**Background**

A municipal fire service needs a tracked firefighting robot with a water cannon, for tunnels, depots and chemical stores where crews cannot stay near the fire. The crew couples its hoses, then drives and aims by video from a safe place. The service runs and repairs the robots in its own workshops. The maker is a steel fabricator with a machine shop, and will build about 120 a year.

**Goals**

- Deliver at least 35 L/s with 0.8 MPa at the inlets, and throw it 50 m.
- Change from a straight jet to a 100 degree fog within 5 s.
- Aim 40 degrees to each side and from level to 75 degrees up, at 8 degrees/s or faster. Hold the aim without power, and allow aiming by hand.
- Stand still at full flow on level concrete. On a 10 degree slope it must not tip; less flow is acceptable there.
- Drive at 1.2 m/s, climb 25 degrees without hoses, and drag two charged 40 m hoses over level concrete.
- Cross 30 mm debris without the whole machine rising on it.
- Run 5 hours on a charge at a mean draw of 1.1 kW.
- Cool its own outside while the cannon is shut.

**Constraints**

- Two 65 mm hoses with snap couplings to GB 12514.3; pipework fit for 1.2 MPa.
- 48 V station chargers.
- At most 1,650 mm long, 1,050 mm wide, 1,300 mm high with the nozzle lowered, and 500 kg.
- At least 130 mm clear under the hull.
- IP65.
- A stop button on the machine must halt every drive and shut the water.
- Electrics and main valve must be reachable with the cannon in place.
- No press tools or moulds. Patterns and simple dies at suppliers are acceptable where a shape repeats or cannot be fabricated. Assembly is by hand tools and a hoist.

# The design

## What the jet and the ground do to the machine

At 0.8 MPa water leaves at √(2 × 800,000 / 1,000) = 40 m/s, so 40 L/s pushes back with 1.6 kN. A relief valve at 0.85 MPa caps this near 1.7 kN; I design for 1.8 kN.

The design mass is 400 kg, but a first tally of the pieces comes to about 450 kg. Tipping is checked with the lower figure and climbing with the higher. For a drop off a kerb, one wheel takes 1.5 × 400 × 9.81 = 5.9 kN, or 6.6 kN at 450 kg; the arms' pivot pins then bear 520 MPa, of 650. That leaves out the corner at their flange, drawn sharp: it needs a radius, and its fatigue life working out.

Climbing 25 degrees needs 4.4 × (sin 25 + 0.08 cos 25) = 2.2 kN. The two hoses hold about 300 kg: 300 × 9.81 × 0.6 = 1.8 kN, plus 0.35 kN of rolling drag.

## Layout: long tracks, low battery, cannon in the middle

| Choice | Taken | Alternative | Why it loses |
|---|---|---|---|
| Rear drive axle | Below the floor, gears up to the motor | Motor straight on the axle | Its flange reaches 58 mm below a shaft at 101 mm, so the floor sinks under 40 mm |
| | | Sprocket raised to the motor | Ground contact starts at the first road wheel. The weight's lever falls from 454 to 201 mm: 0.8 kN m against 1.67. A sixth wheel a side cures it, with two more arms, dampers and locks against sagging under the jet |
| Road wheels | Sprung arms, 37 mm of lift | Rigid rollers | A 30 mm brick lifts that end of the hull |
| Cannon's support | Box across the hull | The pipe alone | Its coupling yields 2 degrees, and the cannon would lean |
| Aiming | Worm drives | Planetary gears with brakes | A failed brake lets the jet swing the cannon |
| Shell | Folded steel | Moulded plastic | Needs moulds, and softens near fire |

## Getting the drive under the floor

Each side has a 2 kW motor with a 20:1 right-angle reducer, lying lengthwise in the hull. Three equal gears, module 3 with 32 teeth, lead 192 mm back and down to the axle inside the track's loop. At the 230 N m peak a tooth carries 230 / 0.048 = 4.8 kN. Its root bears 4,800 / (20 × 3 × 0.36) = 220 MPa, in steel of 550 MPa yield at this diameter.

Nine sprocket teeth at 60 mm pitch move 540 mm a turn. At 150 rpm that is 1.35 m/s. The rated 115 N m a side gives 2 × 115 / 0.086 = 2.7 kN. The axle's second bearing sits in a strut outboard of the sprocket.

## Keeping the track tight

Five arms a side trail on 25 mm pins. The idler rides on a branch of the front arm and moves 19 mm forward as that wheel rises, to take up the track. A sprung top roller tensions the rest. A post behind the idler takes frontal blows.

## Water through the hull

Two inlets with clappers meet in a cast Y, then pass a butterfly valve and 88.9 × 3 mm pipe. At 1.2 MPa the pipe's wall bears 1.2 × 82.9 / 6 = 17 MPa. A grip coupling takes up welding errors.

The level jet acts 462 mm above the pedestal: 1.8 × 462 = 832 N m. The closed box under it carries half to each wall, with 416,000 / (2 × 125 × 61.5 × 3) = 9 MPa of shear.

The nozzle's ring gap is 4.1 mm, about 1,020 mm², and the inlet strainers have 3 mm slots to guard it. A sleeve gathers the spray into a jet. Drawn back 20 mm at 5 mm/s, it frees the fog in 4 s.

## Aiming against the jet

| Axis | Needs | Has |
|---|---|---|
| Pan | Jet 22 mm off the axis: 1.8 × 22 = 40 N m | 80 N m rated, 160 peak; 24 degrees/s |
| Tilt | Jet through the axis; about 15 kg at 0.3 m at most: 44 N m | 80 N m rated, 160 peak; 10 degrees/s |

Each 90 W gearmotor gives 3.6 N m; 3.6 × 60 × 0.37 = 80 N m. The worm's lead angle of 4.8 degrees holds the aim without a brake, and each worm has a handwheel.

Water at 1.2 MPa pushes each swivel apart with 1.2 × 5,050 = 6.1 kN, on a thrust bearing of 19 kN. In the pan, two radial bearings 72.5 mm apart take the jet: 1.8 × 255.5 / 72.5 = 6.3 kN on the upper one, of 15 kN.

## Materials and processes at 120 a year

| Pieces | Material | Process and what it asks |
|---|---|---|
| Shell | S235, mostly 2 mm | Laser, brake, weld; flat facets |
| Hull tub and walls | S235; S355 | Laser, brake; spigots locate welded posts |
| Arms | S355; bosses S235 | Laser, weld; bosses bored afterwards |
| Pivot pins, wheel axles, gears | 42CrMo4 | Turned; gears hobbed and induction hardened |
| 14 wheels | 6061-T6 | Sawn from one extrusion, 1,680 a year, then turned |
| Gear cases, swivel housings | 6061-T6 | Milled from plate |
| Pipework | 304 | Tube and turned flanges |
| Y and two cannon elbows | 304 | Sand cast round one core; ends machined |
| Worms, wheels | 420, phosphor bronze | Hardened; wheels hobbed |
| Nozzle barrel and sleeve | 6061-T6 | Turned, hard anodised |

Tracks, dampers, bearings, gearmotors, valves, cameras, battery and drivers are bought.

## Power, leads and stopping

A 48 V, 120 Ah pack low in the nose holds 5.76 kWh. The stop button opens the contactor, which feeds tracks, pan and tilt. It also cuts the nozzle and the water valve, whose spring then shuts it.

One coiled lead crosses the pan joint and another the tilt joint. Leads from both shells unplug at three bulkhead sockets. The spray branch leaves ahead of the main valve, so four heads can wet the shell with the cannon shut.

## Assembly and repair

1. Weld the hull; fit arms, gear cases and sprockets.
2. Lay on the tracks, then the top rollers, struts and side plates.
3. Lower in pipe and pedestal, shim it to the walls, and bolt on the cannon.
4. Fit track motors, valve and inlets, then battery and electrics.
5. Close the lids and fit the shells.

For repairs, four screws free the rear shell, once its two leads and two spray hoses are unplugged. It moves 35 mm back and 80 mm up, over the hose couplings. Sixteen M5 screws then open the rear lid, after the front spray hoses are unplugged and the cannon's leads freed from its gland.

## Check against the brief

| Target | Verdict |
|---|---|
| 35 L/s | To be tested: 40 L/s before losses in elbows and strainers. These may take 0.8 × (1 - (35 / 40)²) = 0.19 MPa and must be summed before release; if they take more, the bores must grow |
| 50 m throw | To be tested; estimate 60 m |
| Jet to fog in 5 s | Time met, 4 s; the 100 degree cone to be tested |
| Aim range and speed | Met: 48 degrees each way, -2 to 87; slowest axis 10 degrees/s |
| Aim held, moved by hand | Handwheels met; holding under vibration to be tested |
| Stands still at full flow | To be tested. At 2 degrees below level the jet tips with 1.7 × 0.983 = 1.67 kN m; 400 kg resists with 3.92 × 0.454 = 1.78. Grip must reach 1.7 / 3.86 = 0.44, as the jet also lifts a little |
| 10 degree slope | To be tested; the controller throttles the valve. Should that fail, 400 kg with its centre an estimated 0.4 m up resists with 3.92 × (0.454 × cos 10 - 0.4 × sin 10) = 1.48 kN m against the jet's 1.67, and the robot tips |
| 1.2 m/s | Met: 1.35 |
| Climb, hoses | To be tested: 2.2 kN needed, 2.4 if ballast brings it to 500 kg, 2.7 rated |
| 30 mm debris | Missed at the tail: the ten road wheels lift 37 mm, but the rear axle is rigid and rises on the debris. The cure is a raised sprocket and, where the axle stands now, a sixth wheel a side, sprung for driving but locked before the main valve opens, or the tail sags under the jet and the robot tips; question to the buyer: may the tail rise instead? |
| 5 hours | To be tested: 5.76 / 1.1 = 5.2 h from a full, new pack |
| Self-cooling, IP65, 1.2 MPa | To be tested |
| Couplings, 48 V charging | Not shown: the snap heads must be checked against GB 12514.3, and the chargers' voltage and plug against the pack and its 60 V, 30 A socket |
| Stop function | Missed in part: tracks, cannon and main valve stop, but the camera's drives and the cooling spray stay live. The button must also cut the dome camera, whose picture is then lost, and the spray valve, which must shut without power. Closing time to be tested |
| Size | Met: 1,460 × 950 × 1,157 mm, nozzle lowered |
| 500 kg | To be weighed; estimates 400 to 450 before ballast |
| 130 mm clearance | Met at rest: 145 under the bilge drain. Beside the hull, arms, dampers and gear cases hang lower, the cases to 101 - 60 = 41; the buyer must say whether the limit covers them |
| Access | Met: the rear lid, 95 to 690 mm from the tail, slides out under the cannon and bares the valve at 190 and the electrics up to 603 |
| Tooling, assembly | Met in making: an extrusion die and casting patterns, no press tools or moulds. Pressing in bearings by hand tools to be tried |

Stability has little margin at the lower mass, and slope work relies on sensors and software. I accept neither. Ballast low in the nose must hold the robot down under the full jet, on the level and on the slope: about 50 kg, 0.9 m ahead of the rear axle and 0.25 m up, adds 0.49 × (0.9 × cos 10 - 0.25 × sin 10) = 0.41 kN m on the slope. Its mass is to be settled once weight and centre of gravity are measured, and takes from the reserves in climbing and in the pivot pins, and from the 500 kg.

These weak spots stay open:
- The worm wheels need a special hob fed in radially. Their estimated peak contact pressure of 405 MPa is too close to the bronze's 425. The driver must limit the peak: 120 N m gives 405 × √(120 / 160) = 351.
- The water valve's actuator fills its space, so its size must be confirmed with the supplier.
- The battery has almost no reserve for ageing: at 80% capacity it lasts 4.2 h. It must grow to 5,500 / (0.8 × 48) = 143 Ah; the 11 kg or so that this adds must count towards the ballast, to stay within 500 kg.

The model that follows has none of these changes yet. I hold its release until ballast, the wider stop circuit, the pins' radius, the torque limit and the larger pack are in, until the water's losses are summed, and until the buyer lets the tail rise or its cure is in too.

design.py (build123d, millimetres) builds the pieces and their assembly, and ends with product, the parts list, where each made piece names the folder of its shop programs. Part 1 of 5:

FILE: design.py
"""Tracked firefighting robot with a motorised water monitor. x is its right, y forward from the rear panel, z up."""

import math
from collections import defaultdict
from contextlib import contextmanager
from functools import cache

from build123d import *


def polar(r, angle):
    return r * math.cos(math.radians(angle)), r * math.sin(math.radians(angle))


def ahead(spot, r, angle):
    return tuple(a + b for a, b in zip(spot, polar(r, angle)))


def ring_of(pcd, count, start=0):
    return [polar(pcd / 2, start + k * 360 / count) for k in range(count)]


def corners(a, b):
    return [(i * a / 2, j * b / 2) for i in (-1, 1) for j in (-1, 1)]


# ---------------------------------------------------------------- sizes

PITCH = {3: 0.5, 4: 0.7, 5: 0.8, 6: 1, 8: 1.25, 10: 1.5, 12: 1.75, 16: 2}  # ISO metric coarse
CLEAR = {3: 3.4, 4: 4.5, 5: 5.5, 6: 6.6, 8: 9, 10: 11, 12: 13.5, 16: 17.5}
BEARINGS = {"6004": (20, 42, 12), "6005": (25, 47, 12), "6206": (30, 62, 16), "7201": (12, 32, 10), "61816": (80, 100, 10), "61909": (45, 68, 12), "four-point": (80, 96, 8)}
DOWEL, DOWEL_TIGHT, DOWEL_SLIP = (8, 24), 7.98, 8.03  # ISO 8734, m6: it is pressed into a hole of R7, and slips into one of F7
SEAT, JOURNAL = -0.02, 0.01  # press fits of bearing rings: N7 in a bore, k5 on a shaft; a ring that floats or is clipped in has the plain size
# DIN 471 by shaft: groove, thickness, width, lug height, lug width, gap, plier hole
CIRCLIPS = {16: (15.2, 1, 2.2, 3.7, 3.4, 3.3, 1.7), 20: (19, 1.2, 2.6, 4, 4, 3.6, 2), 25: (23.9, 1.2, 3, 4.4, 4, 4, 2),
            35: (33, 1.5, 3.9, 5.6, 5, 5, 2.5), 45: (42.5, 1.75, 4.7, 6.7, 5, 5.6, 2.5), 80: (76.5, 2.5, 7.4, 8.6, 6, 9.3, 3)}

# Shell: its inner faces
SKIN = 2
SHELL_X, DECK_X, TAIL_X = 433, 370, 369
DECK_Z, CREASE_Z, STEP_Z, SKIRT_Z = 678, 595, 616, 342
DECK_TOP, STEP_TOP = DECK_Z + SKIN, STEP_Z + SKIN
SEAM_Y, SEAM_GAP = 565, 2
TAIL_CHAMFER_Y, TAIL_SHOULDER_Y, TAIL_EDGE_X = 55, 193, 316
TAIL_SIDE_Z, TAIL_CORNER_Z = 482, 514
ARCH = [(242, SKIRT_Z), (450, 513), (520, 533), (SEAM_Y, 530)]  # the lower edge, over the track
WAIST_Y, WAIST_Z = 780, 503
CHEEK_X, CHEEK_Y, CHEEK_Z = 380, 1175, (420, 506)
NOSE_X, NOSE_Y, NOSE_Z = 295, 1260, (410, 573)
BROW_X, BROW_Y = (290, 190), (800, 935)
TOWER_X, TOWER_Y = (-306, -254, -102), (24, 208, 160)  # left foot, left top, right; chamfer, front foot, front top
TOWER_CHAMFER, TOWER_Z, TOWER_CAP = 17, 916, 4
INLET_X, INLET_Z, INLET_WINDOW, INLET_FLANGE_X = 138, 176, (250, 144), 174
INLET_SCREWS = [(s * 160, z) for s in (-1, 1) for z in (197, 320)]
INLET_SEAM_Z = 258  # the inlet housing stays on the hull: the rear panel parts from its face beside the window, at half height
SHELL_SCREW_X, REAR_SCREW_Y, FRONT_SCREW_Y = 305, (235, 460), (620, 720)
NOSE_SCREWS, BUMPER = (120, 440), (40, 25)  # x, z; the studs of two rubber bumpers hold the nose
SPRAY_REAR, SPRAY_FRONT = (300, 535), (284, 880)
LAMP, FRONT_CAMERA_Z = (205, 495), 520
REAR_CAMERA = (-158, 776)
ANTENNA, METER, STOP_BUTTON, POWER_BUTTON = (352, 224), (228, 88), (280, 60), (232, 42)
GROMMETS, GROMMET_BORE = {"monitor": (-156, 594), "spare": (-164, 545)}, 19
COLLAR_R = 96  # the front shell and the deck filler close round the monitor's foot

# Hull
HULL_X, WALL, TUB = 245, 10, 5
HULL_IN = HULL_X - WALL
HULL_REAR, HULL_FRONT, FLOOR_Z, HULL_TOP = 125, 1160, 150, 500
BOW = (1040, 370)  # where the slope leaves the floor, and how high it meets the front
RIM_W, RIM_T, LID_T, LID_X, LID_NOTCH = 20, 6, 4, 242, 50
GASKET_T, GASKET_W, LID_SPACER = 6, 27, (5.3, 10, 4)  # the spacers stop the foam at 33% squeeze
LID_Z = HULL_TOP + LID_SPACER[2]
RIM_X = HULL_IN - RIM_W / 2
LIP_Y, LIP_SCREWS, RIM_SCREWS = 95, [(x, 107) for x in (-210, -70, 70, 210)], (170, 300, 430, 560)
FRONT_RIM_SCREWS = [(s * RIM_X, y) for s in (-1, 1) for y in (830, 990, 1145)] + [(s * 75, 1145) for s in (-1, 1)]
SEAM_SCREWS = {s: [(x, s * 14) for x in (-205, -110, 110, 205)] for s in (-1, 1)}  # in the pedestal, behind and before the pan axis
LID_GLAND, SPRAY_GLAND = (-160, 555), (120, 400)  # x, y in the rear lid; x, z in the rear wall
BULKHEADS = {"tower": (120, HULL_REAR, 460), "panel": (200, HULL_REAR, 440), "nose": (0, HULL_FRONT, 400)}  # the shells' leads are unplugged here, from below
GLAND_D, GLAND_BORE, SMALL_GLAND_D = 25, 17, 16
POST_W, POST_T, POST_FOOT, POST_REACH = 40, 8, 450, 80
TIE_Y, TIE = 1230, (60, 10)
LEDGE, LEDGE_Z, LEDGE_Y = (55, 260, 8), 315, 458
BATTERY, BATTERY_Y, BATTERY_SCREWS, RAIL = (370, 275, 280), 901, (396, 220), (30, 260, 10)
ISOLATOR, CHARGE_SOCKET = (200, 290), (200, 215)  # x, z in the rear wall, in the open between the inlets and the right track
BILGE, LEAK_SENSOR = (0, 400), (0, 470)

# Running gear
TRACK_X, TRACK_W, TRACK_PITCH, BAND, TREAD = 372, 150, 60, 12, 12.5
DRIVE_BAR, BAR_PLAY = (38, 20, 32, 10), 3  # width, height, length at the root and the tip; its play to each flank of the sprocket
CORD = 9  # the cords lie this far outside the running face
WHEEL_D, WHEEL_W, WHEEL_GAP, WHEEL_WAIST, WHEEL_BORE, WHEEL_SEAT = 105, 128, 44, 56, 36, 16
SPOKES, SPOKE_W, WINDOW_R = 5, 6, (25, 48)
FORK_R, FORK_ANGLE, FORK_W = 33, 50, 4  # each spoke forks toward the rim
WHEEL_Z = TREAD + BAND + WHEEL_D / 2
WHEEL_Y = (405, 560, 715, 870, 1040)
IDLER, TOP_ROLLER = (1175, 247), (531, 400)
WHEEL_X = TRACK_X - WHEEL_W / 2  # its inner face
ARM_L, ARM_ANGLE, ARM_T, ARM_X, ARM_SWING, ARM_HUB_R, ARM_END_R = 140, 50, 15, 286, 20, 30, 24  # the arms trail
ARM_REACH, ARM_DROP = polar(ARM_L, ARM_ANGLE)
PIVOT_Z = WHEEL_Z + ARM_DROP
# The idler rides on a branch of the front arm and moves out as the front wheel rises, so that pull or a kerb frees 4.7 of track at most, and full bump 7.6.
# The top roller's arm is the sprung tensioner: it holds 440 N in the track and takes up 20. A screw under it bears the pull in reverse
TENSION_HEADING, TENSION_SWING, TENSION_LEAN, TENSION_BLOCK = 160, 12, 14, (61, 30, 20)
TENSION_SCREW = (70, 245)  # from the roller's axle to the foot of the screw's block, and the heading
REBOUND_D, REBOUND_HEADING = 25, 135  # a post behind the front arm's branch takes a blow on the idler
BOSS_D, BOSS_L, BUSH, PIVOT_SEAL_W, PIVOT_WASHER = 42, 70, (25, 32, 20), 4, (26, 44, 1.5)
PIVOT_D, PIVOT_FLOAT = 24.9, 0.3  # plated, the journal is 24.94, with 0.06 to 0.09 of play in bushes that are reamed to 25 H8 in line after pressing
PIVOT_FLANGE, PIVOT_STUD, AXLE_COLLAR, AXLE_SPIGOT = (60, 7.5), (16, 27), 34, 25
DAMPER_AT, DAMPER_TOP, EYE = 108, (-20, 265), (26, 14)  # on the arm; from the wheel's y, and z
DAMPER_PIN_D, DAMPER_COLLAR_D, DAMPER_PIN_COLLAR, DAMPER_PIN_BLEND = 16, 25, 13, 1.5
SPRING_D, SPRING_SEAT, BUMP_STOP = 34, 20, (9.6, 20, 16)
BUMP_SQUEEZE, DAMPER_FLOOR = 4, 30  # at full lift the bump stop has given so much, and the rod bottoms in its tube, with the wheel 3 clear of the next pivot
# Wire, active coils and free length. On a wheel, as drawn and at full lift: 310 and 900 N; on the front wheel 610 and 1,380 N
COILS = {"Suspension spring": (5, 11, 142), "Front spring": (5.5, 12.5, 148), "Tensioner spring": (4.5, 11, 147)}
DAMPER_X = HULL_X + DAMPER_PIN_COLLAR + 0.5 + EYE[1] / 2
SIDE_PLATE = [(200, 124), (1110, 124), (1190, 205), (1190, 268), (528, 404)]
SIDE_X, SIDE_T, SIDE_RIM, SIDE_R = 466, 3, 16, 25
OUTRIGGERS, OUTRIGGER_D, PAD, PAD_SCREWS = [(490, 218), (888, 218)], 30, (80, 8), 56
PAD_OFFSET = (8, 20)  # each post meets its pad this far ahead of the middle and above it, clear of an arm and a spring
OUTRIGGER_POSTS = [(y + PAD_OFFSET[0], z + PAD_OFFSET[1]) for y, z in OUTRIGGERS]

TEETH, DRUM_D, DRUM_W, DRUM_HUB, DRUM_PCD, SPROCKET_T, RING_W = 9, 154, 38, 110, 94, 20, 12
AXLE = (152, TREAD + BAND + DRUM_D / 2)
SPUR_MODULE, SPUR_TEETH, SPUR_W, SPUR_BACKLASH, CASE_ANGLE = 3, 32, 20, 0.12, 37  # flank pressure 750 MPa rated and 1,060 at the peak
SPUR_C, SPUR_TIP = SPUR_MODULE * SPUR_TEETH, SPUR_MODULE * (SPUR_TEETH + 2)
MOTOR = ahead(AXLE, 2 * SPUR_C, CASE_ANGLE)
MOTOR_FLANGE, MOTOR_SCREWS, MOTOR_SHAFT, MOTOR_KEY = (152, 116), corners(128, 96), (32, 58), (10, 8, 56)  # DIN 6885: 104 MPa at the peak
GEAR_HEXAGON, SPROCKET_HEXAGON, HEXAGON_PLAY = 26, 36, 0.1  # across flats: 100 and 55 MPa at the peak
CASE_R, CASE_ROOM, CASE_RIB, CASE_COVER_T, CASE_BOSS = 60, 52.5, 20, 10, (74, 110)
CASE_BACK, CASE_FLOOR, CASE_H, CASE_BEARING_Z, HUB_BEARING_Z, FOOT_SCREW_Z = 52, 58, 80.5, 85, 3, 46  # from the hull's wall
SPUR_Z, CASE_TOP = (CASE_FLOOR + CASE_H - SPUR_W) / 2, CASE_H + CASE_COVER_T
CASE_SEAL_R, CASE_CORD, CASE_GROOVE = (CASE_R + CASE_ROOM) / 2, 2.5, (3, 2)  # the O-ring is squeezed 20%
CASE_WAISTS = [(SPUR_C / 2, 46, 10), (1.5 * SPUR_C, 51, 30)]  # along the case, across to its screws, and the radius on which the O-ring passes inside them
CASE_SCREWS, CASE_DOWELS = [(u, s * v) for u, v, _ in CASE_WAISTS for s in (-1, 1)], [(1.5 * SPUR_C, s * 34) for s in (-1, 1)]
FOOT_SCREWS, FOOT_DOWEL, FOOT_SEAL = [(2 * SPUR_C + u, v) for u, v in ring_of(90, 8, 22.5)], (128, 0), 106
IDLER_PIN, IDLER_TIGHT, IDLER_SLIP, NEEDLE_D, DOWEL_DEPTH, COVER_BLIND, COUNTERSINK = (20, 60), 19.96, 20.05, 26, 18, 7, 22.4
IDLER_PIN_Z = CASE_H + COVER_BLIND - 0.5 - IDLER_PIN[1]  # the pin is shut in between two blind holes, 0.5 clear of the floor of each
HUB_NECK, FOOT_COUNTERBORE, SEAL_BORE, BORE_GROOVE = 62, 14, 52, (65, 2.15)
STRUT_TOP, STRUT_X, STRUT_T, STRUT_W, STRUT_POST_D = (294, 228), 438, 20, 30, 36
STRUT_REACH = STRUT_TOP[0] - AXLE[0], STRUT_TOP[1] - AXLE[1]
STRUT_ANGLE = math.degrees(math.atan2(*STRUT_REACH[::-1]))
STAY, STAY_L, STAY_NOSE = (285, AXLE[1]), 100, 48  # an eye bolt runs level from the strut's nose to a second post
STAY_SPARE = 2  # pitches of core hole beyond the stay's thread, so that the drill stops short of the bearing seat

# Waterway
PIPE_Z, PIPE_D, PIPE_WALL, PIPE_R = 255, 88.9, 3, 135  # DN80
FLANGE_D, FLANGE_T, FLANGE_PCD, VALVE_L = 190, 18, 152.4, 46  # ASME B16.5, 3 inch, class 150
VALVE_D, VALVE_NECK, VALVE_ACTUATOR, VALVE_OVERHANG = 124, 125, (116, 290, 150), 80  # to its ISO 5211 F07 flange; high, long, wide; from the stem to the near end
SPACER_L, SPACER_RECESS, SPACER_SEAL, SPACER_GROOVE = 60, 3, 85, (4, 2.3)  # it sets the valve forward of the rear wall, for the actuator's room
VALVE_Y = HULL_REAR + TUB + SPACER_L
FLANGE_FLATS, INLET_GASKET = 148, (3, 2.4)  # the gasket's thickness, free and squeezed
SPOOL_L, GRIP, GRIP_GAP = 116, (111, 95), 6  # a grip coupling joins spool and main pipe: it takes up 6 in length, 1 across and 2 degrees
Y_APEX, Y_ANGLE, Y_BRANCH, Y_D, Y_WALL, Y_SPIGOT = 95, 26, 135, 82, 6, 100
NIPPLE_L, G2_5 = 20, (75.18, 2.309)  # thread G2 1/2
COUPLING_L, COUPLING_BORE, COUPLING_NUT = 122, 64, (92, 45)
SNAP_HEAD, SNAP_NECK, RELEASE_RING = (81, 21), 76, (104, 33)  # male half of a 65 mm snap coupling, GB 12514.3
STANDPIPE_Y, STANDPIPE_D, STANDPIPE_L, SPRAY_BRANCH, G1_5 = 62, 54, (66, 88), 38, (47.8, 2.309)  # thread G1 1/2
SHIM_T = 3  # the room beside each leg of the pedestal, for the scatter of the two weldments
PEDESTAL_X = HULL_IN - SHIM_T
PEDESTAL_Y, PEDESTAL_T, PEDESTAL_LEG, PEDESTAL_BOLTS = (-84, 70), 6, 100, [(y, 417) for y in (-68, -34, 20, 54)]  # from the pan axis
PEDESTAL_BOX = (128, 60, 3)  # width, depth, sheet
BRANCH_Y, SENSOR_Z, G1_2 = 295, 406, (20.96, 1.814)  # the drain valve's branch, and the pressure sensor's on the riser; thread G1/2

# Monitor
PAN_Y, BASE_Z, PAN_WORM_Z, PAN_TOP, FOOT_Z = 690, 690, 728, 784, 812
TILT_Y, TILT_Z, TILT_WORM_X, ELEVATION = 767, 962, -111, 37.5
BORE, ELBOW_D, ELBOW_R, ELBOW_ANGLE = 65, 76, 46, 62
LEAN = math.degrees(math.atan2(TILT_Y - PAN_Y, TILT_Z - FOOT_Z))
RISE = math.hypot(TILT_Y - PAN_Y, TILT_Z - FOOT_Z)
ELBOW_RUN = (RISE - ELBOW_R - 2 * polar(ELBOW_R, ELBOW_ANGLE)[1]) / polar(1, ELBOW_ANGLE)[0]
ELBOW_END_X = ELBOW_R - 2 * polar(ELBOW_R, ELBOW_ANGLE)[0] + polar(ELBOW_RUN, ELBOW_ANGLE)[1]
JET_X, OUTLET_D, OUTLET_BORE, OUTLET_R, OUTLET_L, TRUNNION_X, TRUNNION_NECK = -22, 84, 73, 48, 160, -66, 50
SOCKET_X, SOCKET_D, SOCKET_PCD, RETAINER_T = 40, 126, 113, 6
SWIVEL_SEAT, WORM_BORE, PAN_CORNER = BEARINGS["61816"][1] + SEAT, BEARINGS["7201"][1] + SEAT, 18
THRUST_D, THRUST_W = BEARINGS["four-point"][1:]  # each swivel's four-point bearing takes the water's thrust: 4.3 kN at the relief pressure, 6.1 kN at 12 bar
THRUST_Z, PAN_NECK = 761, 91
RIM_HOLE_Z, RIM_HOLE_HEADINGS = 791, (-155, -125, -95)  # spanner holes in the rim of the pan sleeve
PAN_RANGE, PAN_STOP_R, PAN_STOP_SLOT = 48, 58, (9, 8.5)  # a screw's tip runs in a slot of the housing
TILT_RANGE, TILT_STOP_R, TILT_STOP_Z = (-2, 87), 52, 13.5  # a dowel in the trunnion runs in a notch of the bracket
PILOT_L, SOCKET_PILOT, SLEEVE_PILOT, TRUNNION_PILOT = 3, 70, 78, 20  # they locate the turned ends on the elbows for welding
MODULE, WORM_D, WHEEL_TEETH, BACKLASH, WORM_L = 2, 24, 60, 0.25, 44
HELIX = math.degrees(math.asin(MODULE / WORM_D))
WORM_LEAD = math.pi * MODULE / math.cos(math.radians(HELIX))
WORM_WHEEL_D = WHEEL_TEETH * WORM_LEAD / math.pi
WORM_C, THROAT_R = 71, WORM_D / 2 - MODULE  # the wheel's profile is shifted by -0.6 for this centre distance
WORM_WHEEL_W, WORM_RIM, WORM_HUB, WORM_WHEEL_BORE = 20, (124, 12), (92, 28), 80.1  # D8: it slides over a bearing seat
GEAR_D, GEAR_ROOM, WORM_BLOCK, WORM_TUBE, WORM_PCD, WORM_SPIGOT = 142, 126, 124, 54, 42, 3
WORM_SHIM, WORM_PLAY = (22, 31.9, 0.3), 0.05  # DIN 988 shims under each cap are picked for the worm's end play
CAP_SPIGOT = WORM_SPIGOT - WORM_SHIM[2] - WORM_PLAY
COVER_PCD, COVER_T, BRACKET_T, CAP_NECK = 134, 5, 8, (29, 15)
HOUSING_SCREWS = [polar(57, a) for a in (-120, -60, 60, 120)]
BASE_D, BASE_T, BASE_SCREWS = 186, 11, [polar(82, a) for a in (-20, 55, 125, 200)]
RISER_FLANGE_T, RISER_NECK, SLEEVE_END = 14, 42, 672
BRACKET_SCREWS = [(-42, -44), (-42, 44)]
GEARMOTOR_C, GEARBOX_T, HOME_Z, HOME_REACH = 70, 30, 751.5, 16
PAN_GEARBOX, PAN_MOTOR, HANDWHEEL_D, HANDWHEEL_BORE = (62, 62), (74, 48, 152, 15, 50), 88, 14  # across, long; across, from, to, above the worm, behind the housing
# Nozzle, measured along the jet from the tilt axis
NH_THREAD = (77.93, 3.387)  # 2 1/2 inch NH fire hose thread
NECK_D, NECK_END, NH_END, GAUGE_S = 90, 195, 220, 178
BARREL_D, COLLAR_D, COLLAR_S, MOUNT_S, BARREL_END, COLLAR_PCD = 89.5, 118, 290, 305, 447, 105
BARREL_BORE, BARREL_NUT, BARREL_RIBS = 60, (92, 44), (100, 10, 6)  # the ribs' diameter, width and count
SLEEVE_BORE, GUIDE_BAND, GUIDE_S = 90, (85, 9.7), (340, 432)
NOZZLE_PLATE_T, SLEEVE_S, SLEEVE_D, HEAD_S, HEAD_D, NOZZLE_END, HEAD_PCD = 12, 337, 112, 410, 142, 478, 127
SLEEVE_STROKE, ACTUATOR_R, ACTUATOR_SIDE = 20, 83, -110
SPIDER_S, SPIDER_T, BAFFLE_S, BAFFLE_D = 222.5, 11.5, 444, 76

# Camera
DOME_VENT = 212  # heading of the pressure vent
DOME, DOME_D, DOME_BASE, DOME_H, DOME_TILT_Z, DOME_SLOT, DOME_SCREWS = (-178, 82), 156, 56, 237, 166, 72, corners(100, 40)

# Electrics
TRAY, TRAY_Y, BUFFER_H, BUFFERS = (416, 310, 6), 448, 20, (390, 220)
TRAY_Z = LEDGE_Z + LEDGE[2] + BUFFER_H
TRAY_TOP = TRAY_Z + TRAY[2]
BOARD, BOARD_Y, BOARD_SCREWS, STANDOFF_H = (150, 100, 1.6), 353, (140, 90), 10
BOARD_PLUGS = {"supply": (52, 41), "lamps": (30, 41), "contactor": (8, 41), "radio": (-12, 41), "level": (-32, 41), "leak": (-51, 41), "CAN 3": (-68, 22), "CAN 1": (-68, 4),
               "nozzle": (-66, -20), "pressure": (-54, -42), "opening": (-41, -42), "valve": (-24, -42), "spray": (-4, -42), "meter": (16, -42), "stop": (48, -42), "CAN 2": (68, 0)}
GUARD, GUARD_Y, GUARD_SCREWS = (156, 26, 60), 294, [(-40, 310), (40, 310)]  # a wall between the board and the valve: width, foot, height
# length over the feet, width, height; then x, y and heading of each one on the tray
BOXES = {"Motor driver": ((160, 100, 50), [(-130, 378, 90), (130, 378, 90)]), "Contactor": ((90, 56, 70), [(0, 448, 0)]),
         "Converter 24 V": ((110, 64, 42), [(120, 496, 0)]), "Fuse holder": ((110, 36, 38), [(-125, 490, 0)]), "Monitor driver": ((130, 66, 30), [(118, 567, 0)]),
         "Radio": ((110, 70, 30), [(-125, 558, 0)]), "Converter 12 V": ((90, 64, 30), [(-10, 554, 0)]), "Inclinometer": ((70, 32, 24), [(0, 499, 0)])}


# ---------------------------------------------------------------- sketches and features that several pieces share

UP = (Align.CENTER, Align.CENTER, Align.MIN)


def half_section(*points):
    """Half the section of a round piece, from (diameter, z) corners; a third number chamfers that corner."""
    flat, outline = [Vector(p[0] / 2, p[1]) for p in points], []
    for k, p in enumerate(points):
        here, neighbours = flat[k], (flat[k - 1], flat[(k + 1) % len(flat)])
        outline += [here + (q - here).normalized() * p[2] for q in neighbours] if len(p) > 2 else [here]
    return Plane.XZ * Face(Wire.make_polygon(outline))


def polygon(*points):
    """A flat face through these corners; a third number rounds that corner."""
    face = Face(Wire.make_polygon([p[:2] for p in points]))
    for p in points:
        if len(p) > 2:
            face = face.fillet_2d(p[2], [face.vertices().sort_by_distance((*p[:2], 0))[0]])
    return face if face.normal_at().Z > 0 else -face


def belt_outline(*wheels):
    """The face inside a taut band round wheels (x, y, radius), which are given anticlockwise."""
    runs = []
    for (x0, y0, r0), (x1, y1, r1) in zip(wheels, wheels[1:] + wheels[:1]):
        way = math.degrees(math.atan2(y1 - y0, x1 - x0) - math.acos((r0 - r1) / math.hypot(x1 - x0, y1 - y0)))
        runs.append((way, Vector(x0, y0) + polar(r0, way), Vector(x1, y1) + polar(r1, way)))
    edges = []
    for (x, y, r), (before, _, arrive), (way, leave, end) in zip(wheels, runs[-1:] + runs[:-1], runs):
        edges += [Edge.make_three_point_arc(arrive, Vector(x, y) + polar(r, before + (way - before) % 360 / 2), leave), Edge.make_line(leave, end)]
    return Face(Wire(edges))


def tapped(d, depth, spare=3):
    """A blind tapped hole from z = 0 downward: the thread, and the core hole, which is deeper by spare pitches."""
    core, floor = d - PITCH[d], -depth - spare * PITCH[d]
    return Solid.revolve(half_section((0, 0), (d, 0), (d, -depth), (core, -depth), (core, floor), (0, floor)), 360, Axis.Z)


def circlip_groove(d, z, way=1):
    """Corners of a DIN 471 groove in a shaft, in rising order; its loaded flank is at z and the ring lies toward way."""
    groove, t = CIRCLIPS[d][:2]
    low, high = sorted((z, z + way * (t + 0.1)))
    return (d, low), (groove, low), (groove, high), (d, high)


def keyway(width, length, depth):
    """A DIN 6885 keyway along z, sunk from x = 0 toward -x."""
    with BuildPart(Plane.ZY) as slot:
        with BuildSketch(Plane.ZY):
            SlotOverall(length, width)
        extrude(amount=depth)
    return slot.part


def gear_outline(teeth, module, backlash):
    """Involute teeth of 20 degrees; the first points along x."""
    r, pressure = teeth * module / 2, math.radians(20)
    root, base, tip, edges = r - 1.25 * module, r * math.cos(pressure), r + module, []
    involute = lambda a: math.tan(a) - a
    half = lambda at: math.degrees(math.pi / 2 / teeth - backlash / 2 / r + involute(pressure) - involute(math.acos(min(base / at, 1))))
    for k in range(teeth):
        a, following = k * 360 / teeth, (k + 1) * 360 / teeth
        up, down = ([polar(at, a + s * half(at)) for at in (root, r - module / 2, r, r + module / 2, tip)[::-s]] for s in (-1, 1))
        edges += [Edge.make_three_point_arc(*flank[j:j + 3]) for flank in (up, down) for j in (0, 2)]
        edges += [Edge.make_line(up[-1], down[0]), Edge.make_line(down[-1], polar(root, following - half(root)))]
    return Face(Wire(edges))


def hexagon(af, z0, z1):
    return Solid.extrude(Pos(0, 0, z0) * polygon(*ring_of(af / math.cos(math.radians(30)), 6)), (0, 0, z1 - z0))


def radial(r, angle, z):
    """A place on a round face, with z pointing outward."""
    return Location((0, 0, z), angle) * Plane.YZ.offset(r).location


def folded(facets, t, radius, outside):
    """Folded sheet. The facets are its inner faces, each a list of corners; two that share an edge are joined by a bend.
    outside is a direction toward which the metal of the first facet lies."""
    facets = [[Vector(p) for p in facet] for facet in facets]
    normal = lambda f: sum((a.cross(b) for a, b in zip(f, f[1:] + f[:1])), Vector()).normalized()
    find = lambda f, p: next((k for k, q in enumerate(f) if (p - q).length < 1e-6), None)
    if normal(facets[0]).dot(Vector(outside)) < 0:
        facets[0].reverse()
    folds = []
    for j, child in enumerate(facets[1:], 1):
        i, a, b = next((i, a, b) for i, f in enumerate(facets[:j]) for a, b in zip(f, f[1:] + f[:1]) if None not in (find(child, a), find(child, b)))
        if (find(child, a) + 1) % len(child) == find(child, b):
            child.reverse()
        folds.append((i, j, a, b))
    flats, bends = [list(f) for f in facets], []
    for i, j, a, b in folds:
        along, n0, n1 = (b - a).normalized(), normal(facets[i]), normal(facets[j])
        angle = n0.get_angle(n1)
        convex = n0.cross(n1).dot(along) > 0
        setback = (radius if convex else radius + t) * math.tan(math.radians(angle / 2))
        inward = {i: n0.cross(along), j: along.cross(n1)}
        reach = []
        for end, other, pick in ((a, b, max), (b, a, min)):  # the bend runs as far as both its facets do
            spots = []
            for k in (i, j):
                f, at = facets[k], find(facets[k], end)
                edge = (f[at - 1] if find(f, other) != (at - 1) % len(f) else f[(at + 1) % len(f)]) - end
                spots.append((end - a).dot(along) + setback * edge.dot(along) / max(edge.dot(inward[k]), 1e-6))
            reach.append(pick(spots))
        for k in (i, j):
            for end, s in zip((a, b), reach):
                flats[k][find(facets[k], end)] = a + along * s + inward[k] * setback
        p, q = (a + along * s + inward[i] * setback for s in reach)
        axis = Axis(p - n0 * radius if convex else p + n0 * (radius + t), along if convex else -along)
        bends.append(Solid.revolve(Face(Wire.make_polygon([p, q, q + n0 * t, p + n0 * t])), angle, axis))
    plates = [Solid.extrude(Face(Wire.make_polygon(flat)), normal(f) * t) for flat, f in zip(flats, facets)]
    return plates[0].fuse(*bends, *plates[1:]).clean() if bends else plates[0]


def elbow(d, radius, *legs, start=(0, 0)):
    """A round bar in the XY plane that sets off along +y. Each leg is ("run", length) or ("turn", degrees to the left)."""
    at, way, parts = Vector(start), Vector(0, 1), []
    for kind, size in legs:
        section = Face(Wire.make_circle(d / 2, Plane(at, x_dir=(0, 0, -1), z_dir=way)))
        if kind == "run":
            parts.append(Solid.extrude(section, way * size))
            at += way * size
        else:
            centre = at + way.rotate(Axis.Z, math.copysign(90, size)) * radius
            parts.append(Solid.revolve(section, abs(size), Axis(centre, (0, 0, math.copysign(1, size)))))
            at, way = centre + (at - centre).rotate(Axis.Z, size), way.rotate(Axis.Z, size)
    return parts[0].fuse(*parts[1:])


def drafted(shape, at, way):
    """Ends a casting that is parted on z = 0 in a ridge through a point, with 2 degrees of draft to each side."""
    for s in (-1, 1):
        shape = shape.split(Plane(at, z_dir=Vector(way) + (0, 0, s * math.tan(math.radians(2)))), Keep.BOTTOM)
    return shape


def flip(point):
    return -point[0], *point[1:]


def across(*points):
    """A facet that is the same on both sides, from its corners on the right."""
    return [*points, *map(flip, reversed(points))]


def on_plane(a, b, c, **known):
    """The point on the plane through a, b and c that has the two coordinates given."""
    n = (Vector(b) - Vector(a)).cross(Vector(c) - Vector(a))
    p = [known.get(k, v) for k, v in zip("xyz", a)]
    free = next(i for i, k in enumerate("xyz") if k not in known)
    p[free] -= n.dot(Vector(p) - Vector(a)) / tuple(n)[free]
    return tuple(p)


# ---------------------------------------------------------------- shell: corners on the right side

TAIL_FOOT, TAIL_KNEE = (SHELL_X, TAIL_CHAMFER_Y, SKIRT_Z), (SHELL_X, TAIL_CHAMFER_Y, TAIL_SIDE_Z)
TAIL_SHOULDER = (SHELL_X, TAIL_SHOULDER_Y, CREASE_Z)
PANEL_FOOT, PANEL_KNEE, PANEL_TOP = (TAIL_X, SKIN, SKIRT_Z), (TAIL_X, SKIN, TAIL_CORNER_Z), (TAIL_EDGE_X, SKIN, STEP_Z)
RAMP_TOP = on_plane(TAIL_SHOULDER, TAIL_KNEE, PANEL_KNEE, x=DECK_X, z=DECK_Z)
RAMP_FOOT = on_plane(TAIL_SHOULDER, TAIL_KNEE, PANEL_KNEE, x=DECK_X - 4, z=STEP_Z)
FRONT_Y = SEAM_Y + SEAM_GAP
WAIST, CHEEK, NOSE = (SHELL_X, WAIST_Y, CREASE_Z), (CHEEK_X, CHEEK_Y, CHEEK_Z[1]), (NOSE_X, NOSE_Y, NOSE_Z[1])
HOOD_TOP = on_plane(WAIST, CHEEK, NOSE, x=DECK_X, z=DECK_Z)
HOOD_SLOPE = (DECK_Z - NOSE_Z[1]) / (NOSE_Y - HOOD_TOP[1])
HOOD_NORMAL = Vector(0, HOOD_SLOPE, 1).normalized()
SPRAY_D, ANTENNA_D, SMALL_CAMERA_D, LAMP_D, METER_WINDOW = 14, 16, 20, 62, (58, 28)


def hood_z(y):
    """Height of the hood's outer face."""
    return DECK_Z - HOOD_SLOPE * (y - HOOD_TOP[1]) + SKIN / HOOD_NORMAL.Z


def tower_x(z):
    """The tower's leaning left wall."""
    return TOWER_X[0] + (TOWER_X[1] - TOWER_X[0]) * (z - STEP_TOP) / (TOWER_Z - STEP_TOP)


def make_rear_deck():
    deck = across(RAMP_TOP, (DECK_X, SEAM_Y, DECK_Z))
    with BuildPart() as part:
        add(folded([deck, across(RAMP_FOOT, RAMP_TOP), across(PANEL_TOP, RAMP_FOOT)], SKIN, SKIN, (0, 0, 1)))
        with BuildSketch(Plane.XY.offset(DECK_Z)):
            with Locations(GROMMETS["spare"]):
                Circle(GLAND_D / 2)
            with Locations([(s * SHELL_SCREW_X, y) for s in (-1, 1) for y in REAR_SCREW_Y]):
                Circle(CLEAR[8] / 2)
            with Locations(SPRAY_REAR, flip(SPRAY_REAR)):
                Circle(SPRAY_D / 2 + 0.2)
            with Locations(ANTENNA):
                Circle(ANTENNA_D / 2 + 0.2)
        extrude(amount=SKIN, mode=Mode.SUBTRACT)
        with BuildSketch(Plane.XY.offset(STEP_Z)):
            with Locations((DOME[0] - 15, 62)):
                RectangleRounded(160, 90, 12)  # hand hole into the tower
            with Locations(METER):
                RectangleRounded(*METER_WINDOW, 1)
            with Locations(STOP_BUTTON):
                Circle(22.3 / 2)
            with Locations(POWER_BUTTON):
                Circle(19.2 / 2)
        extrude(amount=SKIN, mode=Mode.SUBTRACT)
    return part.part


def make_deck_filler():  # it is tacked to the riser's flange and fills the hood's slot behind the monitor, so that the rear shell lifts clear
    with BuildPart() as part:
        extrude(polygon(*across((COLLAR_R - 2, FRONT_Y - PAN_Y), (COLLAR_R - 2, -30))), SKIN)
        Hole(BASE_D / 2)
    return part.part


def make_rear_side_right():
    seam = (SHELL_X, SEAM_Y, CREASE_Z)
    side = [TAIL_FOOT, *[(SHELL_X, y, z) for y, z in ARCH], seam, TAIL_SHOULDER, TAIL_KNEE]
    shoulder = [TAIL_SHOULDER, seam, (DECK_X, SEAM_Y, DECK_Z), RAMP_TOP]
    with BuildPart() as part:
        add(folded([side, shoulder, [TAIL_FOOT, TAIL_KNEE, PANEL_KNEE, PANEL_FOOT]], SKIN, SKIN, (1, 0, 0)))
    return part.part


def make_rear_side_left():
    return mirror(make_rear_side_right(), Plane.YZ)


def make_tail_corner_right():
    with BuildPart() as part:
        add(folded([[TAIL_SHOULDER, TAIL_KNEE, PANEL_KNEE, RAMP_FOOT, RAMP_TOP], [RAMP_FOOT, PANEL_KNEE, PANEL_TOP]], SKIN, SKIN, (1, 0, 0)))
    return part.part


def make_tail_corner_left():
    return mirror(make_tail_corner_right(), Plane.YZ)


def make_rear_panel():
    right = [(INLET_X + SKIN, INLET_SEAM_Z + SEAM_GAP / 2), (INLET_X + SKIN, SKIRT_Z, 4), (TAIL_X, SKIRT_Z), (TAIL_X, TAIL_CORNER_Z), (TAIL_EDGE_X, STEP_Z)]
    tower = [(TOWER_X[2], STEP_Z), (TOWER_X[2], TOWER_Z), (TOWER_X[1] + TOWER_CHAMFER, TOWER_Z), (tower_x(STEP_Z) + TOWER_CHAMFER, STEP_Z)]
    with BuildPart() as part:
        with BuildSketch(Plane.XZ):
            add(polygon(*right, *tower, *map(flip, reversed(right))))
            with Locations((0, INLET_SEAM_Z)):
                SlotOverall(*INLET_WINDOW, mode=Mode.SUBTRACT)
            with Locations(REAR_CAMERA):
                Circle(SMALL_CAMERA_D / 2 + 0.2, mode=Mode.SUBTRACT)
        extrude(amount=-SKIN)
    return part.part


def make_inlet_housing():
    y0, y1, toe = SKIN, HULL_REAR, INLET_Z + 10
    floor = across((INLET_X, y0, INLET_Z), (INLET_X, y1 - 8, INLET_Z))
    side = [(INLET_X, y, z) for y, z in ((y0, INLET_Z), (y1 - 8, INLET_Z), (y1 - 8, toe), (y1, toe), (y1, SKIRT_Z), (y0 + SEAM_GAP, SKIRT_Z), (y0 + SEAM_GAP, INLET_SEAM_Z), (y0, INLET_SEAM_Z - 4))]
    flange = [(INLET_X, y1, toe), (INLET_X, y1, SKIRT_Z), (INLET_FLANGE_X, y1, SKIRT_Z), (INLET_FLANGE_X, y1, toe)]
    with BuildPart() as part:
        add(folded([floor, side, flange, *([flip(p) for p in facet] for facet in (side, flange))], SKIN, SKIN, (0, 0, -1)))
        with BuildSketch(Plane.XZ.offset(-HULL_REAR)):
            with Locations(INLET_SCREWS):
                Circle(CLEAR[6] / 2)
        extrude(amount=SKIN, mode=Mode.SUBTRACT)
    return part.part


def make_inlet_face():
    with BuildPart() as part:
        with BuildSketch(Plane.XZ):
            add(polygon(*across((INLET_X + SKIN, INLET_Z - SKIN, 2 * SKIN), (INLET_X + SKIN, INLET_SEAM_Z - SEAM_GAP / 2))))
            with Locations((0, INLET_SEAM_Z)):
                SlotOverall(*INLET_WINDOW, mode=Mode.SUBTRACT)
        extrude(amount=-SKIN)
    return part.part


def tower_wall_foot(x):
    """Where a wall of the tower stands on the step, the ramp and the deck; x gives its x at a height."""
    low, high = STEP_TOP + 0.2, DECK_TOP + 0.2
    return [(x(low), RAMP_FOOT[1] - 0.8, low), (x(high), RAMP_TOP[1] - 0.8, high), (x(high), TOWER_Y[1], high), (x(TOWER_Z), TOWER_Y[2], TOWER_Z)]


def make_tower_side():
    low = STEP_TOP + 0.2
    edge = [(tower_x(z), TOWER_Y[0], z) for z in (TOWER_Z, low)]
    chamfer = [*edge, *[(tower_x(z) + TOWER_CHAMFER, SKIN, z) for z in (low, TOWER_Z)]]
    with BuildPart() as part:
        add(folded([[*edge, *tower_wall_foot(tower_x)], chamfer], SKIN, SKIN, (-1, 0, 0)))
    return part.part


def make_tower_front():
    foot = tower_wall_foot(lambda z: TOWER_X[2])
    right = [(TOWER_X[2], SKIN, TOWER_Z), (TOWER_X[2], SKIN, foot[0][2]), *foot]
    with BuildPart() as part:
        add(folded([right, [*foot[2:], *reversed(tower_wall_foot(tower_x)[2:])]], SKIN, SKIN, (1, 0, 0)))
    return part.part


def make_tower_cap():
    left, right, front = TOWER_X[1] - 1, TOWER_X[2] + 1, TOWER_Y[2] + 1
    with BuildPart() as part:
        with BuildSketch():
            add(polygon((left + TOWER_CHAMFER, 1), (right, 1), (right, front), (left, front), (left, TOWER_Y[0])))
            with Locations(DOME):
                Circle(25, mode=Mode.SUBTRACT)  # cable way
                with Locations(DOME_SCREWS):
                    Circle(CLEAR[6] / 2, mode=Mode.SUBTRACT)
        extrude(amount=TOWER_CAP)
    return part.part


def make_hood():
    deck, hood = across((DECK_X, FRONT_Y, DECK_Z), HOOD_TOP), across(HOOD_TOP, NOSE)
    with BuildPart() as part:
        add(folded([deck, hood, across(NOSE, (NOSE_X, NOSE_Y, NOSE_Z[0]))], SKIN, SKIN, (0, 0, 1)))
        with BuildSketch(Plane.XY.offset(DECK_Z)):
            with Locations([(s * SHELL_SCREW_X, y) for s in (-1, 1) for y in FRONT_SCREW_Y]):
                Circle(CLEAR[8] / 2)
            with Locations(GROMMETS["monitor"]):
                Circle(GLAND_D / 2)
            with Locations((0, PAN_Y)):
                Rectangle(2 * COLLAR_R, PAN_Y - SEAM_Y, align=(Align.CENTER, Align.MAX))  # the shell slides off forward past the monitor
        extrude(amount=SKIN, mode=Mode.SUBTRACT)
        mitre = Plane(HOOD_TOP, z_dir=Vector(0, 1, 0) + Vector(0, 1, -HOOD_SLOPE).normalized())
        opening = Solid.make_cylinder(COLLAR_R, 20, Plane((0, PAN_Y, DECK_Z - 10), x_dir=(0, 1, 0)))
        sloping = opening.rotate(Axis(HOOD_TOP, (1, 0, 0)), -math.degrees(math.atan(HOOD_SLOPE)))
        add([opening.split(mitre, Keep.BOTTOM), sloping.split(mitre)], mode=Mode.SUBTRACT)  # round in the flat
        with Locations([Plane((s * SPRAY_FRONT[0], SPRAY_FRONT[1], hood_z(SPRAY_FRONT[1])), z_dir=HOOD_NORMAL) for s in (-1, 1)]):
            Cylinder(SPRAY_D / 2 + 0.2, 10, mode=Mode.SUBTRACT)
        with BuildSketch(Plane.XZ.offset(-NOSE_Y)):
            with Locations(LAMP, flip(LAMP)):
                Circle(LAMP_D / 2 + 0.3)
            with Locations((0, FRONT_CAMERA_Z)):
                Circle(SMALL_CAMERA_D / 2 + 0.2)
            with Locations(NOSE_SCREWS, flip(NOSE_SCREWS)):
                Circle(CLEAR[8] / 2)
        extrude(amount=-SKIN, mode=Mode.SUBTRACT)
    return part.part


def make_front_side_right():
    waist, cheek = (SHELL_X, WAIST_Y, WAIST_Z), (CHEEK_X, CHEEK_Y, CHEEK_Z[0])
    straight = [(SHELL_X, FRONT_Y, ARCH[-1][1]), waist, WAIST, (SHELL_X, FRONT_Y, CREASE_Z)]
    with BuildPart() as part:
        add(folded([[waist, cheek, CHEEK, WAIST], straight, [cheek, (NOSE_X, NOSE_Y, NOSE_Z[0]), NOSE, CHEEK]], SKIN, SKIN, (1, 0, 0)))
    return part.part


def make_front_side_left():
    return mirror(make_front_side_right(), Plane.YZ)


def make_front_shoulder_right():
    straight = [(SHELL_X, FRONT_Y, CREASE_Z), WAIST, HOOD_TOP, (DECK_X, FRONT_Y, DECK_Z)]
    with BuildPart() as part:
        add(folded([[WAIST, CHEEK, NOSE, HOOD_TOP], straight], SKIN, SKIN, (1, 0, 0)))
    return part.part


def make_front_shoulder_left():
    return mirror(make_front_shoulder_right(), Plane.YZ)


BROW_Z = DECK_Z - 1
BROW_CHEEK_L = math.dist(*zip(BROW_X, BROW_Y))


def make_brow():
    edge = (BROW_X[1], BROW_Y[1], BROW_Z)
    with BuildPart() as part:
        add(folded([across((BROW_X[0], BROW_Y[0], BROW_Z), edge), across(edge, (*edge[:2], hood_z(BROW_Y[1]) + 0.1))], SKIN, SKIN, (0, 0, 1)))
    return part.part


def make_brow_cheek():
    drop = [hood_z(y) - BROW_Z + 0.1 for y in BROW_Y]
    with BuildPart() as part:
        extrude(polygon((0, drop[0]), (BROW_CHEEK_L - 3, drop[1] + 0.5), (BROW_CHEEK_L - 3, 0), (0, 0)), SKIN)
    return part.part


def make_side_plate():
    with BuildPart() as part:
        with BuildSketch():
            add(polygon(*[(y, z, SIDE_R) for y, z in SIDE_PLATE]))
            with Locations(OUTRIGGERS), Locations(corners(PAD_SCREWS, PAD_SCREWS)):
                Circle(CLEAR[6] / 2, mode=Mode.SUBTRACT)
        extrude(amount=SIDE_T)
    return part.part


RIM_JOINT = ((SIDE_PLATE[0][0] + SIDE_PLATE[1][0]) / 2, SIDE_PLATE[0][1])  # the strip's ends meet under the plate


def make_side_rim():
    with BuildPart() as part:
        with BuildSketch():
            outline = add(polygon(*[(y, z, SIDE_R) for y, z in SIDE_PLATE]))
            offset(outline, -SIDE_T, mode=Mode.SUBTRACT)
            with Locations(RIM_JOINT):
                Rectangle(1, 4 * SIDE_T, mode=Mode.SUBTRACT)
        extrude(amount=SIDE_RIM)
    return part.part


# ---------------------------------------------------------------- hull

PIVOTS = [(y + ARM_REACH, PIVOT_Z) for y in WHEEL_Y]
DAMPER_PINS = [(y + DAMPER_TOP[0], DAMPER_TOP[1]) for y in WHEEL_Y]
TENSION_PIVOT = ahead(TOP_ROLLER, -ARM_L, TENSION_HEADING)
REBOUND_STOP = ahead(IDLER, ARM_END_R + REBOUND_D / 2, REBOUND_HEADING)
DAMPER_L, DAMPER_SHUT = (math.dist(DAMPER_PINS[0], ahead(PIVOTS[0], -DAMPER_AT, ARM_ANGLE - swing)) for swing in (0, ARM_SWING))
TENSION_PIN = ahead(ahead(TENSION_PIVOT, DAMPER_AT, TENSION_HEADING - TENSION_SWING), DAMPER_L, TENSION_LEAN - 90)
SPIGOT_D = 16  # outriggers and posts are located in the wall by it
ISOLATOR_D, BILGE_D, DRAIN = 30, 30, (0, BRANCH_Y)


def make_hull_wall():
    with BuildPart() as part:
        with BuildSketch():
            add(polygon((HULL_REAR, FLOOR_Z), (HULL_FRONT, FLOOR_Z, 20), (TIE_Y, IDLER[1] - 38, 5), (TIE_Y, IDLER[1] - 15, 10), (HULL_FRONT + 5, IDLER[1] + 50, 20), (HULL_FRONT - 34, IDLER[1] + 50, 8),
                        (HULL_FRONT, BOW[1] - 10), (HULL_FRONT, HULL_TOP), (LIP_Y, HULL_TOP), (LIP_Y, HULL_TOP - 10), (HULL_REAR, HULL_TOP - 30)))  # the last corners close the tub's lip
            with Locations(Location((*AXLE, 0), CASE_ANGLE)):
                with Locations(FOOT_SCREWS):
                    Circle(8 / 2, mode=Mode.SUBTRACT)
                with Locations(FOOT_DOWEL):
                    Circle(DOWEL_SLIP / 2, mode=Mode.SUBTRACT)
            with Locations(MOTOR):
                Circle(BEARINGS["61909"][1] / 2 + 0.5, mode=Mode.SUBTRACT)
                with Locations(MOTOR_SCREWS):
                    Circle(8 / 2, mode=Mode.SUBTRACT)
            with Locations(*PIVOTS, TENSION_PIVOT):
                Circle(PIVOT_STUD[0] / 2 + 0.15, mode=Mode.SUBTRACT)
            with Locations(*DAMPER_PINS, TENSION_PIN):
                Circle(12.3 / 2, mode=Mode.SUBTRACT)
            with Locations(*OUTRIGGER_POSTS, REBOUND_STOP):
                Circle(SPIGOT_D / 2 + 0.15, mode=Mode.SUBTRACT)
            with Locations([(PAN_Y + y, z) for y, z in PEDESTAL_BOLTS]):
                Circle(CLEAR[10] / 2, mode=Mode.SUBTRACT)
        extrude(amount=WALL)
    return part.part


def make_hull_tub():
    rear, floor, front = HULL_REAR + TUB, FLOOR_Z + TUB, HULL_FRONT - TUB
    line = [(LIP_Y, HULL_TOP), (rear, HULL_TOP), (rear, floor), (BOW[0] - 3, floor), (front, BOW[1] + 1), (front, HULL_TOP)]
    facets = [across((HULL_IN, *a), (HULL_IN, *b)) for a, b in zip(line, line[1:])]
    with BuildPart() as part:
        add(folded([facets[2], facets[1], facets[0], *facets[3:]], TUB, 6, (0, 0, -1)))
        with Locations([(x, y, HULL_TOP) for x, y in LIP_SCREWS]):
            Hole(5 / 2, TUB)
        with BuildSketch(Plane.XZ.offset(-HULL_REAR)):
            with Locations((0, PIPE_Z)):
                Circle(Y_SPIGOT / 2 + 0.5)
                with Locations(ring_of(FLANGE_PCD, 4, 45)):
                    Circle(CLEAR[16] / 2)
            with Locations(ISOLATOR, CHARGE_SOCKET):
                Circle(ISOLATOR_D / 2 + 0.25)
            with Locations(INLET_SCREWS):
                Circle(6 / 2)
            with Locations(SPRAY_GLAND):
                Circle(SMALL_GLAND_D / 2 + 0.2)
            with Locations(BULKHEADS["tower"][::2], BULKHEADS["panel"][::2]):
                Circle(GLAND_D / 2 + 0.2)
        extrude(amount=-TUB, mode=Mode.SUBTRACT)
        with BuildSketch(Plane.XZ.offset(-HULL_FRONT)):
            with Locations(BULKHEADS["nose"][::2]):
                Circle(GLAND_D / 2 + 0.2)
        extrude(amount=TUB, mode=Mode.SUBTRACT)
        for spot, d in ((DRAIN, 13), (BILGE, BILGE_D + 0.5)):
            with Locations((*spot, FLOOR_Z)):
                Cylinder(d / 2, TUB, align=UP, mode=Mode.SUBTRACT)
    return part.part


def make_rim_strip():
    with BuildPart() as part:
        with Locations((0, HULL_REAR + TUB)):
            Box(RIM_W, PAN_Y + PEDESTAL_Y[0] - 1 - HULL_REAR - TUB, RIM_T, align=(Align.CENTER, Align.MIN, Align.MIN))
        with Locations([(0, y) for y in RIM_SCREWS]):
            Hole(5 / 2)
    return part.part


def make_front_rim():
    front, rear = HULL_FRONT - TUB, PAN_Y + PEDESTAL_Y[1] + 1
    with BuildPart() as part:
        extrude(polygon(*across((HULL_IN, front), (HULL_IN, rear), (HULL_IN - RIM_W, rear), (HULL_IN - RIM_W, front - RIM_W, 10))), RIM_T)
        with Locations(FRONT_RIM_SCREWS):
            Hole(5 / 2)
    return part.part

# Two lids meet on the pedestal, where their gaskets press on each other: the way each lies from the pan axis, its far end and its screws
LIDS = {"Rear": (-1, LIP_Y, [(s * RIM_X, y) for s in (-1, 1) for y in RIM_SCREWS] + LIP_SCREWS), "Front": (1, HULL_FRONT, FRONT_RIM_SCREWS)}


def lid_screws(name):
    way, _, on_rim = LIDS[name]
    return on_rim + [(x, PAN_Y + y) for x, y in SEAM_SCREWS[way]]


def lid_outline(name, inset=0, gap=0):
    way, end, _ = LIDS[name]
    near, far = PAN_Y + way * (inset + gap), end - way * inset
    with BuildSketch() as lid:
        add(polygon(*across((LID_X - inset, near), (LID_X - inset, far, 10))))
        with Locations((0, PAN_Y)):
            Circle(LID_NOTCH + min(inset, PEDESTAL_Y[1] - LID_NOTCH), mode=Mode.SUBTRACT)
    return lid.sketch


def lid_plate(name):
    with BuildPart() as part:
        extrude(lid_outline(name, gap=0.5), LID_T)
        with Locations(lid_screws(name)):
            Hole(CLEAR[5] / 2)
        if name == "Rear":
            with Locations(LID_GLAND):
                Hole(GLAND_D / 2 + 0.2)
    return part.part


def lid_gasket(name):
    with BuildPart() as part:
        extrude(lid_outline(name, gap=-0.5) - lid_outline(name, GASKET_W), GASKET_T)
        with Locations(lid_screws(name)):
            Hole(LID_SPACER[1] / 2 + 0.5)
    return part.part


def make_rear_lid():
    return lid_plate("Rear")


def make_front_lid():
    return lid_plate("Front")


def make_rear_lid_gasket():
    return lid_gasket("Rear")


def make_front_lid_gasket():
    return lid_gasket("Front")


def make_shell_post():
    top, half = DECK_Z - POST_FOOT - POST_T, POST_W / 2
    leg = [(POST_T, -half, 0), (POST_T, half, 0), (POST_T, half, top), (POST_T, -half, top)]
    with BuildPart() as part:
        add(folded([leg, [*leg[2:], (POST_REACH, -half, top), (POST_REACH, half, top)]], POST_T, POST_T + 1, (-1, 0, 0)))
        with Locations((SHELL_SCREW_X - HULL_X, 0, top)):
            Cylinder(8 / 2, POST_T, align=UP, mode=Mode.SUBTRACT)
    return part.part


def make_nose_bracket():
    x, y = NOSE_SCREWS[0] + 45, NOSE_Y - HULL_FRONT - POST_T
    leg = [(x, y, -POST_W / 2), (x, y, POST_W / 2), (x, 0, POST_W / 2), (x, 0, -POST_W / 2)]
    with BuildPart() as part:
        add(folded([across(*leg[:2]), leg, [flip(p) for p in leg]], POST_T, POST_T + 1, (0, 1, 0)))
        with BuildSketch(Plane.XZ.offset(-y)):
            with GridLocations(2 * NOSE_SCREWS[0], 0, 2, 1):
                Circle(8 / 2)
        extrude(amount=-POST_T, mode=Mode.SUBTRACT)
    return part.part


def make_tow_bar():
    with BuildPart() as part:
        with BuildSketch():
            Rectangle(2 * HULL_IN, TIE[0])
            with GridLocations(240, 0, 2, 1):
                SlotOverall(50, 24, mode=Mode.SUBTRACT)  # for shackles
        extrude(amount=TIE[1])
    return part.part


def make_tray_ledge():
    with BuildPart() as part:
        Box(*LEDGE, align=(Align.MAX, Align.CENTER, Align.MIN))
        with Locations([(BUFFERS[0] / 2 - HULL_IN, s * BUFFERS[1] / 2) for s in (-1, 1)]):
            Hole(6 / 2)
    return part.part


def make_battery_rail():
    with BuildPart() as part:
        Box(*RAIL, align=UP)
        with GridLocations(0, BATTERY_SCREWS[1], 1, 2):
            Hole(8 / 2)
    return part.part


TENSION_X = ARM_X + ARM_T / 2


def make_tension_block():
    with BuildPart() as part:
        Box(*TENSION_BLOCK, align=(Align.MIN, Align.CENTER, Align.MIN))
        with Locations((TENSION_X - HULL_X, 0)):
            Hole(12 / 2)
    return part.part


def make_rebound_stop():
    end = ARM_X + ARM_T - HULL_X
    with BuildPart() as part:
        revolve(half_section((0, -7), (SPIGOT_D, -7, 0.5), (SPIGOT_D, 0), (REBOUND_D, 0), (REBOUND_D, end, 1), (0, end)), Axis.Z)
    return part.part


def make_outrigger():
    end = SIDE_X - PAD[1] - HULL_X
    with BuildPart() as part:
        revolve(half_section((0, -7), (SPIGOT_D, -7, 0.5), (SPIGOT_D, 0), (OUTRIGGER_D, 0), (OUTRIGGER_D, end), (SPIGOT_D, end), (SPIGOT_D, end + 6, 0.5), (0, end + 6)), Axis.Z)
    return part.part


def make_outrigger_pad():
    with BuildPart() as part:
        with BuildSketch():
            RectangleRounded(PAD[0], PAD[0], 8)
            with Locations(PAD_OFFSET):
                Circle(SPIGOT_D / 2 + 0.15, mode=Mode.SUBTRACT)
            with Locations(corners(PAD_SCREWS, PAD_SCREWS)):
                Circle(6 / 2, mode=Mode.SUBTRACT)
        extrude(amount=PAD[1])
    return part.part


def make_strut_post():
    end = STRUT_X - HULL_X - CASE_TOP
    with BuildPart() as part:
        revolve(half_section((0, -7), (SPIGOT_D, -7, 0.5), (SPIGOT_D, 0), (STRUT_POST_D, 0), (STRUT_POST_D, end, 0.5), (0, end)), Axis.Z)
        with Locations((0, 0, end)):
            add(tapped(10, 22), mode=Mode.SUBTRACT)
    return part.part


def tray_screws():
    """The feet of each box on the tray."""
    return [(x + u, y + v) for (length, _, _), spots in BOXES.values() for x, y, heading in spots for u, v in ring_of(length - 12, 2, heading)]


def make_tray():
    with BuildPart() as part:
        with BuildSketch():
            with Locations((0, TRAY_Y)):
                RectangleRounded(*TRAY[:2], 10)
            with Locations((0, LEDGE_Y)), Locations(corners(*BUFFERS)):
                Circle(CLEAR[6] / 2, mode=Mode.SUBTRACT)
            with Locations((0, BOARD_Y)), Locations(corners(*BOARD_SCREWS)):
                Circle(3 / 2, mode=Mode.SUBTRACT)
            with Locations(tray_screws() + GUARD_SCREWS):
                Circle(4 / 2, mode=Mode.SUBTRACT)
        extrude(amount=TRAY[2])
    return part.part


def make_splash_guard():
    (width, foot, height), y = GUARD, GUARD_Y + SKIN
    fold = (width / 2, y, SKIN)
    with BuildPart() as part:
        add(folded([across(fold, (width / 2, GUARD_Y + foot, SKIN)), across(fold, (width / 2, y, height))], SKIN, SKIN, (0, 0, -1)))
        with Locations(GUARD_SCREWS):
            Hole(CLEAR[4] / 2)
        with Locations([(x, BOARD_Y + v) for x, v in corners(*BOARD_SCREWS) if v < 0]):
            Hole(8 / 2)  # round the board's pillars
    return part.part


def make_controller_board():
    with BuildPart() as part:
        Box(*BOARD, align=UP)
        with Locations(corners(*BOARD_SCREWS)):
            Hole(3.2 / 2)
    return part.part


# ---------------------------------------------------------------- running gear

def wheel_windows():
    with BuildSketch() as windows:
        Circle(WINDOW_R[1])
        Circle(WINDOW_R[0], mode=Mode.SUBTRACT)
        with PolarLocations(0, SPOKES):
            Rectangle(FORK_R + 1.5, SPOKE_W, align=(Align.MIN, Align.CENTER), mode=Mode.SUBTRACT)
            with Locations([Location((FORK_R, 0, 0), s * FORK_ANGLE) for s in (-1, 1)]):
                Rectangle(WHEEL_D / 4, FORK_W, align=(Align.MIN, Align.CENTER), mode=Mode.SUBTRACT)
        fillet(windows.faces().sort_by(SortBy.AREA)[SPOKES:].vertices(), 4)
        fillet(windows.faces().sort_by(SortBy.AREA)[:SPOKES].vertices(), 1.5)
    return windows.sketch


def wheel_section():
    seat, w, rim = BEARINGS["6004"][1] + SEAT, WHEEL_W, (WHEEL_W - WHEEL_GAP) / 2
    return half_section((seat, 0, 0.5), (WHEEL_D, 0, 1), (WHEEL_D, rim), (WHEEL_WAIST, rim), (WHEEL_WAIST, w - rim), (WHEEL_D, w - rim), (WHEEL_D, w, 1), (seat, w, 0.5),
                        (seat, w - WHEEL_SEAT), (WHEEL_BORE, w - WHEEL_SEAT), (WHEEL_BORE, WHEEL_SEAT), (seat, WHEEL_SEAT))


def make_wheel():
    with BuildPart() as part:
        revolve(wheel_section(), Axis.Z)
        extrude(wheel_windows(), WHEEL_W, mode=Mode.SUBTRACT)
    return part.part


def make_wheel_axle():
    shoulder, clip = (WHEEL_X + x - ARM_X - ARM_T for x in (WHEEL_SEAT - 12, WHEEL_W - WHEEL_SEAT + 12))
    with BuildPart() as part:
        revolve(half_section((0, 2 - ARM_T), (AXLE_SPIGOT, 2 - ARM_T, 0.5), (AXLE_SPIGOT, 0), (AXLE_COLLAR, 0), (AXLE_COLLAR, 5), (26, 9), (26, shoulder), (20, shoulder),
                             *circlip_groove(20, clip), (20, clip + 4, 0.8), (0, clip + 4)), Axis.Z)
    return part.part


def arm_plate(*axles):
    """It pivots on the origin, and has a branch to each axle."""
    with BuildPart() as part:
        with BuildSketch():
            add(belt_outline(*[end for spot in axles for end in ((0, 0, ARM_HUB_R), (*spot, ARM_END_R))]))
            Circle(BOSS_D / 2 + 0.15, mode=Mode.SUBTRACT)
            with Locations((DAMPER_AT, 0)):
                Circle(12.3 / 2, mode=Mode.SUBTRACT)
            with Locations(*axles):
                Circle(AXLE_SPIGOT / 2 + 0.15, mode=Mode.SUBTRACT)
        extrude(amount=ARM_T)
    return part.part


def make_swing_arm():
    return arm_plate((ARM_L, 0))


def make_front_arm():  # it carries the front wheel and the idler
    branch = (Vector(PIVOTS[-1]) - Vector(IDLER)).rotate(Axis.Z, -ARM_ANGLE)
    return arm_plate((ARM_L, 0), (branch.X, branch.Y))
